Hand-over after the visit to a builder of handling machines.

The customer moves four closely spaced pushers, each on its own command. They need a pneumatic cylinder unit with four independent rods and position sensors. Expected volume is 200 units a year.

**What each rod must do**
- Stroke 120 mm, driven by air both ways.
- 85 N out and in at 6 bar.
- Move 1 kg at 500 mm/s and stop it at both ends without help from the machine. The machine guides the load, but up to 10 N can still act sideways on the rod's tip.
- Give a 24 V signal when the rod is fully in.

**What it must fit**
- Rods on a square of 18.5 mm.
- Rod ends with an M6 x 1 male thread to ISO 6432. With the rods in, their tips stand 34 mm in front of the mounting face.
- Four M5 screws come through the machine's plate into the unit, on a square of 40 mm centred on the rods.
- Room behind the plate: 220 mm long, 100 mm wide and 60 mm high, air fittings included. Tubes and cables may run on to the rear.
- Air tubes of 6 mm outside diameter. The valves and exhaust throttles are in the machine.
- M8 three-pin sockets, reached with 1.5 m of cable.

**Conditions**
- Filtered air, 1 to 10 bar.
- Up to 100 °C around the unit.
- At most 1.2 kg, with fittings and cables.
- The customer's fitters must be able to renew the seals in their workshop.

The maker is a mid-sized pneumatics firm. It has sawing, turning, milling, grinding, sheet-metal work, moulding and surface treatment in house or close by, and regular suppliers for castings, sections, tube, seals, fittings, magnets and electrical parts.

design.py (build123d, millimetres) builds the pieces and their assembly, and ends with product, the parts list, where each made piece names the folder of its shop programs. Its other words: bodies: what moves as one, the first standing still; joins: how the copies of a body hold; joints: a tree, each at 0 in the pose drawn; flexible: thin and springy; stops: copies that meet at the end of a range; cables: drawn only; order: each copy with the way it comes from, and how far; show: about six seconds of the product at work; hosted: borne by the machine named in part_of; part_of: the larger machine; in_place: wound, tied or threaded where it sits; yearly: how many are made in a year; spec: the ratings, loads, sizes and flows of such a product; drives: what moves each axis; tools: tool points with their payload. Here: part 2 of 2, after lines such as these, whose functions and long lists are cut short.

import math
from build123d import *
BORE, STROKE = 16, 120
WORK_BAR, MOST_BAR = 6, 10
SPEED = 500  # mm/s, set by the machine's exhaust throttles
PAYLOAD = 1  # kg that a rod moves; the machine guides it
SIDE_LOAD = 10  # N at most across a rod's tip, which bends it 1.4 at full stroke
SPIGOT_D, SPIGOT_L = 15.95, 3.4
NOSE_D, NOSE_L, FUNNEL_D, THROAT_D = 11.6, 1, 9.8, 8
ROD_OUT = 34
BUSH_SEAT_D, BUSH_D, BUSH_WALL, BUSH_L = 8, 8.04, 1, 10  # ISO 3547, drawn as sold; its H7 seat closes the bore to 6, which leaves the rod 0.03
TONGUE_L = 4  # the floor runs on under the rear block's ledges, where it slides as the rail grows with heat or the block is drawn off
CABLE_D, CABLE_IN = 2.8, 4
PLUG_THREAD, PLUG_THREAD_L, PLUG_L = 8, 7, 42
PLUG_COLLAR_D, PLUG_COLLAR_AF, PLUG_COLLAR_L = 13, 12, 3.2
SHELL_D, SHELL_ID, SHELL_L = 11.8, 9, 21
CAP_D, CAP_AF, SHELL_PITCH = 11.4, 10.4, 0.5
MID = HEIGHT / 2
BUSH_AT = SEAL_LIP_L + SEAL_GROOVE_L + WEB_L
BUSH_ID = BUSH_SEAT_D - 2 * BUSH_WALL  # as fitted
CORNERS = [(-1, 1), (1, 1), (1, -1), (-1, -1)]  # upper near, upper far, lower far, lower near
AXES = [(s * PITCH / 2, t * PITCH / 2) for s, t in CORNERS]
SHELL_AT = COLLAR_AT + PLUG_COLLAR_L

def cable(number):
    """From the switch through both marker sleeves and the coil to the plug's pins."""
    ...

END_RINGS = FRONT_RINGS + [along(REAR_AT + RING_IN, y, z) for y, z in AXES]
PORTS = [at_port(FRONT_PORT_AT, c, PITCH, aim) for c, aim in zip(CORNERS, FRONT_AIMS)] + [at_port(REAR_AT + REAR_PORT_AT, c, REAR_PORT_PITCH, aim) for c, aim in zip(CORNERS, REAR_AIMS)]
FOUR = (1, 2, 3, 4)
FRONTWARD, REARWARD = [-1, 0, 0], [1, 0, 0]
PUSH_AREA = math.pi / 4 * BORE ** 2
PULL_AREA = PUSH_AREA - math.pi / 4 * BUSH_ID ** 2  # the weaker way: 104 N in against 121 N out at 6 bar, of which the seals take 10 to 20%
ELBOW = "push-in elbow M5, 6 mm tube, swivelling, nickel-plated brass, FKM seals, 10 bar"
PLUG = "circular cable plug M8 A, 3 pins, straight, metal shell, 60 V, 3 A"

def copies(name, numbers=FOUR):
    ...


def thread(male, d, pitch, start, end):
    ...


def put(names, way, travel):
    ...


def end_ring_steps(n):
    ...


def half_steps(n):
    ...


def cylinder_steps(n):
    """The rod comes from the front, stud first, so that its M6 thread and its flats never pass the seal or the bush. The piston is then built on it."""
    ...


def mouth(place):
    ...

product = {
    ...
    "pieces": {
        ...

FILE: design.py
        "Elbow collar": {"bought": ELBOW, "material": "brass", "finish": "nickel", "grams": 1.2},
        "Plug ring": {"bought": PLUG, "material": "brass", "finish": "nickel", "grams": 6.5, "hosted": True, "threads": [thread(True, PLUG_THREAD, 1, [0, 0, 0], [0, 0, PLUG_THREAD_L])]},
        "Plug insert": {"bought": PLUG, "material": "pa66", "finish": "black plastic", "grams": 1, "threads": [
            thread(True, SHELL_ID, SHELL_PITCH, [0, 0, SHELL_AT], [0, 0, SHELL_AT + PLUG_COLLAR_L])]},
        "Plug pin": {"bought": PLUG, "material": "brass, gold plated", "finish": "gold", "grams": 0.15},
        "Plug shell": {"bought": PLUG, "material": "brass", "finish": "nickel", "grams": 8, "threads": [
            thread(False, SHELL_ID, SHELL_PITCH, [0, 0, SHELL_AT], [0, 0, SHELL_AT + SHELL_L])]},
        "Plug cap": {"bought": PLUG, "material": "pa66", "finish": "black plastic", "grams": 0.6, "threads": [
            thread(True, SHELL_ID, SHELL_PITCH, [0, 0, SHELL_AT + SHELL_L], [0, 0, PLUG_L - 2 * CABLE_IN])]},
        "Marker sleeve": {"bought": "printed heat-shrink marker sleeve 4.8 to 1.6, 23 long, 135 C", "material": "polyethylene, cross-linked", "finish": "#f0f0ec plastic", "grams": 0.1},
        "Label": {"bought": "self-adhesive polyester label 30 x 18.5", "material": "PET", "finish": "#2f7fb5 plastic", "grams": 0.1, "flexible": True},
        "Cable tie": {"bought": "cable tie 2.5 x 100, heat-stabilised nylon, 80 N, 105 C", "material": "pa66", "finish": "natural white nylon", "grams": 0.3, "flexible": True},
    },
    "bodies": {"frame": [], **{f"rod {n}": [f"Piston rod-{n}", f"Piston front-{n}", f"Piston rear-{n}", f"Piston seal-{n}", f"Piston seal-{n + 4}",
                                            f"Centre seal-{n}", f"Magnet-{n}", f"Guide ring-{n}"] for n in FOUR}},
    "joins": [
        *([f"Rod bush-{n}", "Front block-1", "press"] for n in FOUR),
        *([f"Buffer-{n}", f"End ring-{n}", "snap"] for n in range(1, 9)),
        # Threads that the strokes shake are locked with anaerobic adhesive
        *([f"{a}-{n}", f"{b}-{n}", "glue"] for a, b in (("Piston rear", "Piston rod"), ("Nut", "Tie rod")) for n in FOUR),
        *([f"{name}-{n}", "Front block-1", "glue"] for name in ("Tie rod", "Rail screw") for n in FOUR),
        ["Label-1", "Barrel-4", "glue"],
    ],
    # A rod can also be turned against its seals, an elbow swivelled, a plug's ring turned and a loosened switch slid along its rail; none is an axis
    "joints": [{"name": f"stroke {n}", "type": "slide", "on": "frame", "moves": f"rod {n}", "at": [BUSH_AT + BUSH_L / 2, y, MID + z], "axis": FRONTWARD, "range": [0, STROKE]}
               for n, (y, z) in zip(FOUR, AXES)],
    "stops": [stop for n in FOUR for stop in ({"joint": f"stroke {n}", "at": 0, "between": [f"Piston rear-{n}", f"Buffer-{n + 4}"]},
                                              {"joint": f"stroke {n}", "at": STROKE, "between": [f"Piston front-{n}", f"Buffer-{n}"]})],
    "drives": [{"joint": f"stroke {n}", "by": [f"Barrel-{n}", f"Piston rear-{n}"], "rated": round(PULL_AREA * WORK_BAR / 10), "peak": round(PULL_AREA * MOST_BAR / 10),
                "speed": SPEED, "brake": False} for n in FOUR],
    "tools": [{"on": f"Piston rod-{n}", "at": [-ROD_OUT, y, MID + z], "payload_kg": PAYLOAD} for n, (y, z) in zip(FOUR, AXES)],
    # Air: 1 to 10 bar from the machine's four 5/2 valves, each with two exhaust throttles.
    # Elbows 5 to 8 drive rods 1 to 4 out, elbows 1 to 4 drive them in; the machine's dump valve stops them.
    # 24 V rail: from the machine's inputs, 0.5 A at most, on pin 1 (brown, +24 V) of each plug. Pin 4 (blue) is high while that rod is in; pin 3 (0 V) stays free.
    # Cables 1 to 4, 2 x 0.14 mm2, join switches 1 to 4 to plugs 2, 4, 3 and 1. There is no motor, brake or board on the unit.
    "cables": [cable(k) for k in range(4)],
    "order": [
        *(end_ring_steps(n) for n in range(1, 9)),
        *(step for n in FOUR for step in half_steps(n)),
        {"group": "labelled barrel", "steps": [{"put": ["Barrel-4"]}, put(["Label-1"], [0, -1, 0], 20)]},
        {"group": "rear end", "steps": [{"put": ["Rear block-1"]}, put(copies("Seat seal", range(5, 9)), FRONTWARD, 15)]},
        {"put": ["Front block-1"]},
        put(copies("Rod bush"), REARWARD, 25),
        put(copies("Rod seal"), FRONTWARD, 10),
        put(copies("Seat seal"), REARWARD, 15),
        *(put([f"@end ring {n}"], REARWARD, 15) for n in FOUR),
        put(copies("Tie rod"), REARWARD, 15),
        *(step for n in FOUR for step in cylinder_steps(n)),
        put(["@rear end"], REARWARD, 25),
        put(copies("Nut"), REARWARD, 15),
        # Each rail is laid into its slots and pushed back under the ledges
        *({"put": [f"Sensor rail-{n}"], "path": [[-TONGUE_L, 0, 0], [0, 0, 15 * t]]} for n, (s, t) in zip(FOUR, CORNERS)),
        *(put([f"Rail screw-{n}"], [0, 0, t], 15) for n, (s, t) in zip(FOUR, CORNERS)),
        *(put([f"Elbow {part}-{n + 1}" for part in ("stud", "washer", "body", "collar")], [0, CORNERS[n % 4][0], 0], 15) for n in range(8)),
        put(copies("Sensor"), REARWARD, 45),
        *(put([f"Sensor screw-{n}"], [0, 0, t], 10) for n, (s, t) in zip(FOUR, CORNERS)),
        # Sleeves and plugs are threaded onto the cable's free end; the sleeves are shrunk on, and each plug is wired open and then screwed shut
        put(copies("Marker sleeve", range(1, 9)), [0, 0, 1], 60),
        *(put([*(f"Plug {part}-{n}" for part in ("ring", "insert", "shell", "cap")), *copies("Plug pin", range(3 * n - 2, 3 * n + 1))], [0, 0, 1], 50) for n in FOUR),
        {"put": ["Cable tie-1"], "in_place": "tied"},
    ],
    "show": [
        *({"move": {f"stroke {n}": STROKE}, "seconds": 0.6} for n in FOUR),
        {"move": {"stroke 1": 0, "stroke 3": 0}, "seconds": 0.8},
        {"move": {"stroke 1": STROKE, "stroke 3": STROKE, "stroke 2": 0, "stroke 4": 0}, "seconds": 0.8},
        {"move": {"stroke 2": STROKE, "stroke 4": STROKE}, "seconds": 0.8},
        {"move": {f"stroke {n}": 0 for n in FOUR}, "seconds": 1.2},
    ],
    "spec": {
        "grams": 1000,
        "volts": 24,
        "mates": [["Piston rod-1", "M6"], ["Front block-1", "M5"]],
        "work": [{"drive": f"stroke {n}", "by": "fluid", "out": f"stroke {n}", "travel": STROKE, "newtons": 85, "rated": round(PULL_AREA * WORK_BAR / 10)} for n in FOUR],
        "loads": [*({"in": f"Barrel-{n}", "bar": MOST_BAR} for n in FOUR), *({"joint": f"stroke {n}", "newtons": round(PUSH_AREA * MOST_BAR / 10)} for n in FOUR),
                  *({"on": f"Piston rod-{n}", "newtons": SIDE_LOAD, "way": [0, 0, -1], "at": [-ROD_OUT, y, MID + z]} for n, (y, z) in zip(FOUR, AXES))],
        "flows": [{"of": "air", "bar": MOST_BAR, "in": mouth(port), "out": (ring * Pos(end, 0, SPIGOT_L)).position, "bore": 2}
                  for port, ring, end in zip(PORTS, END_RINGS, [(THROAT_D + BUSH_ID) / 4] * 4 + [0] * 4)],
    },
}
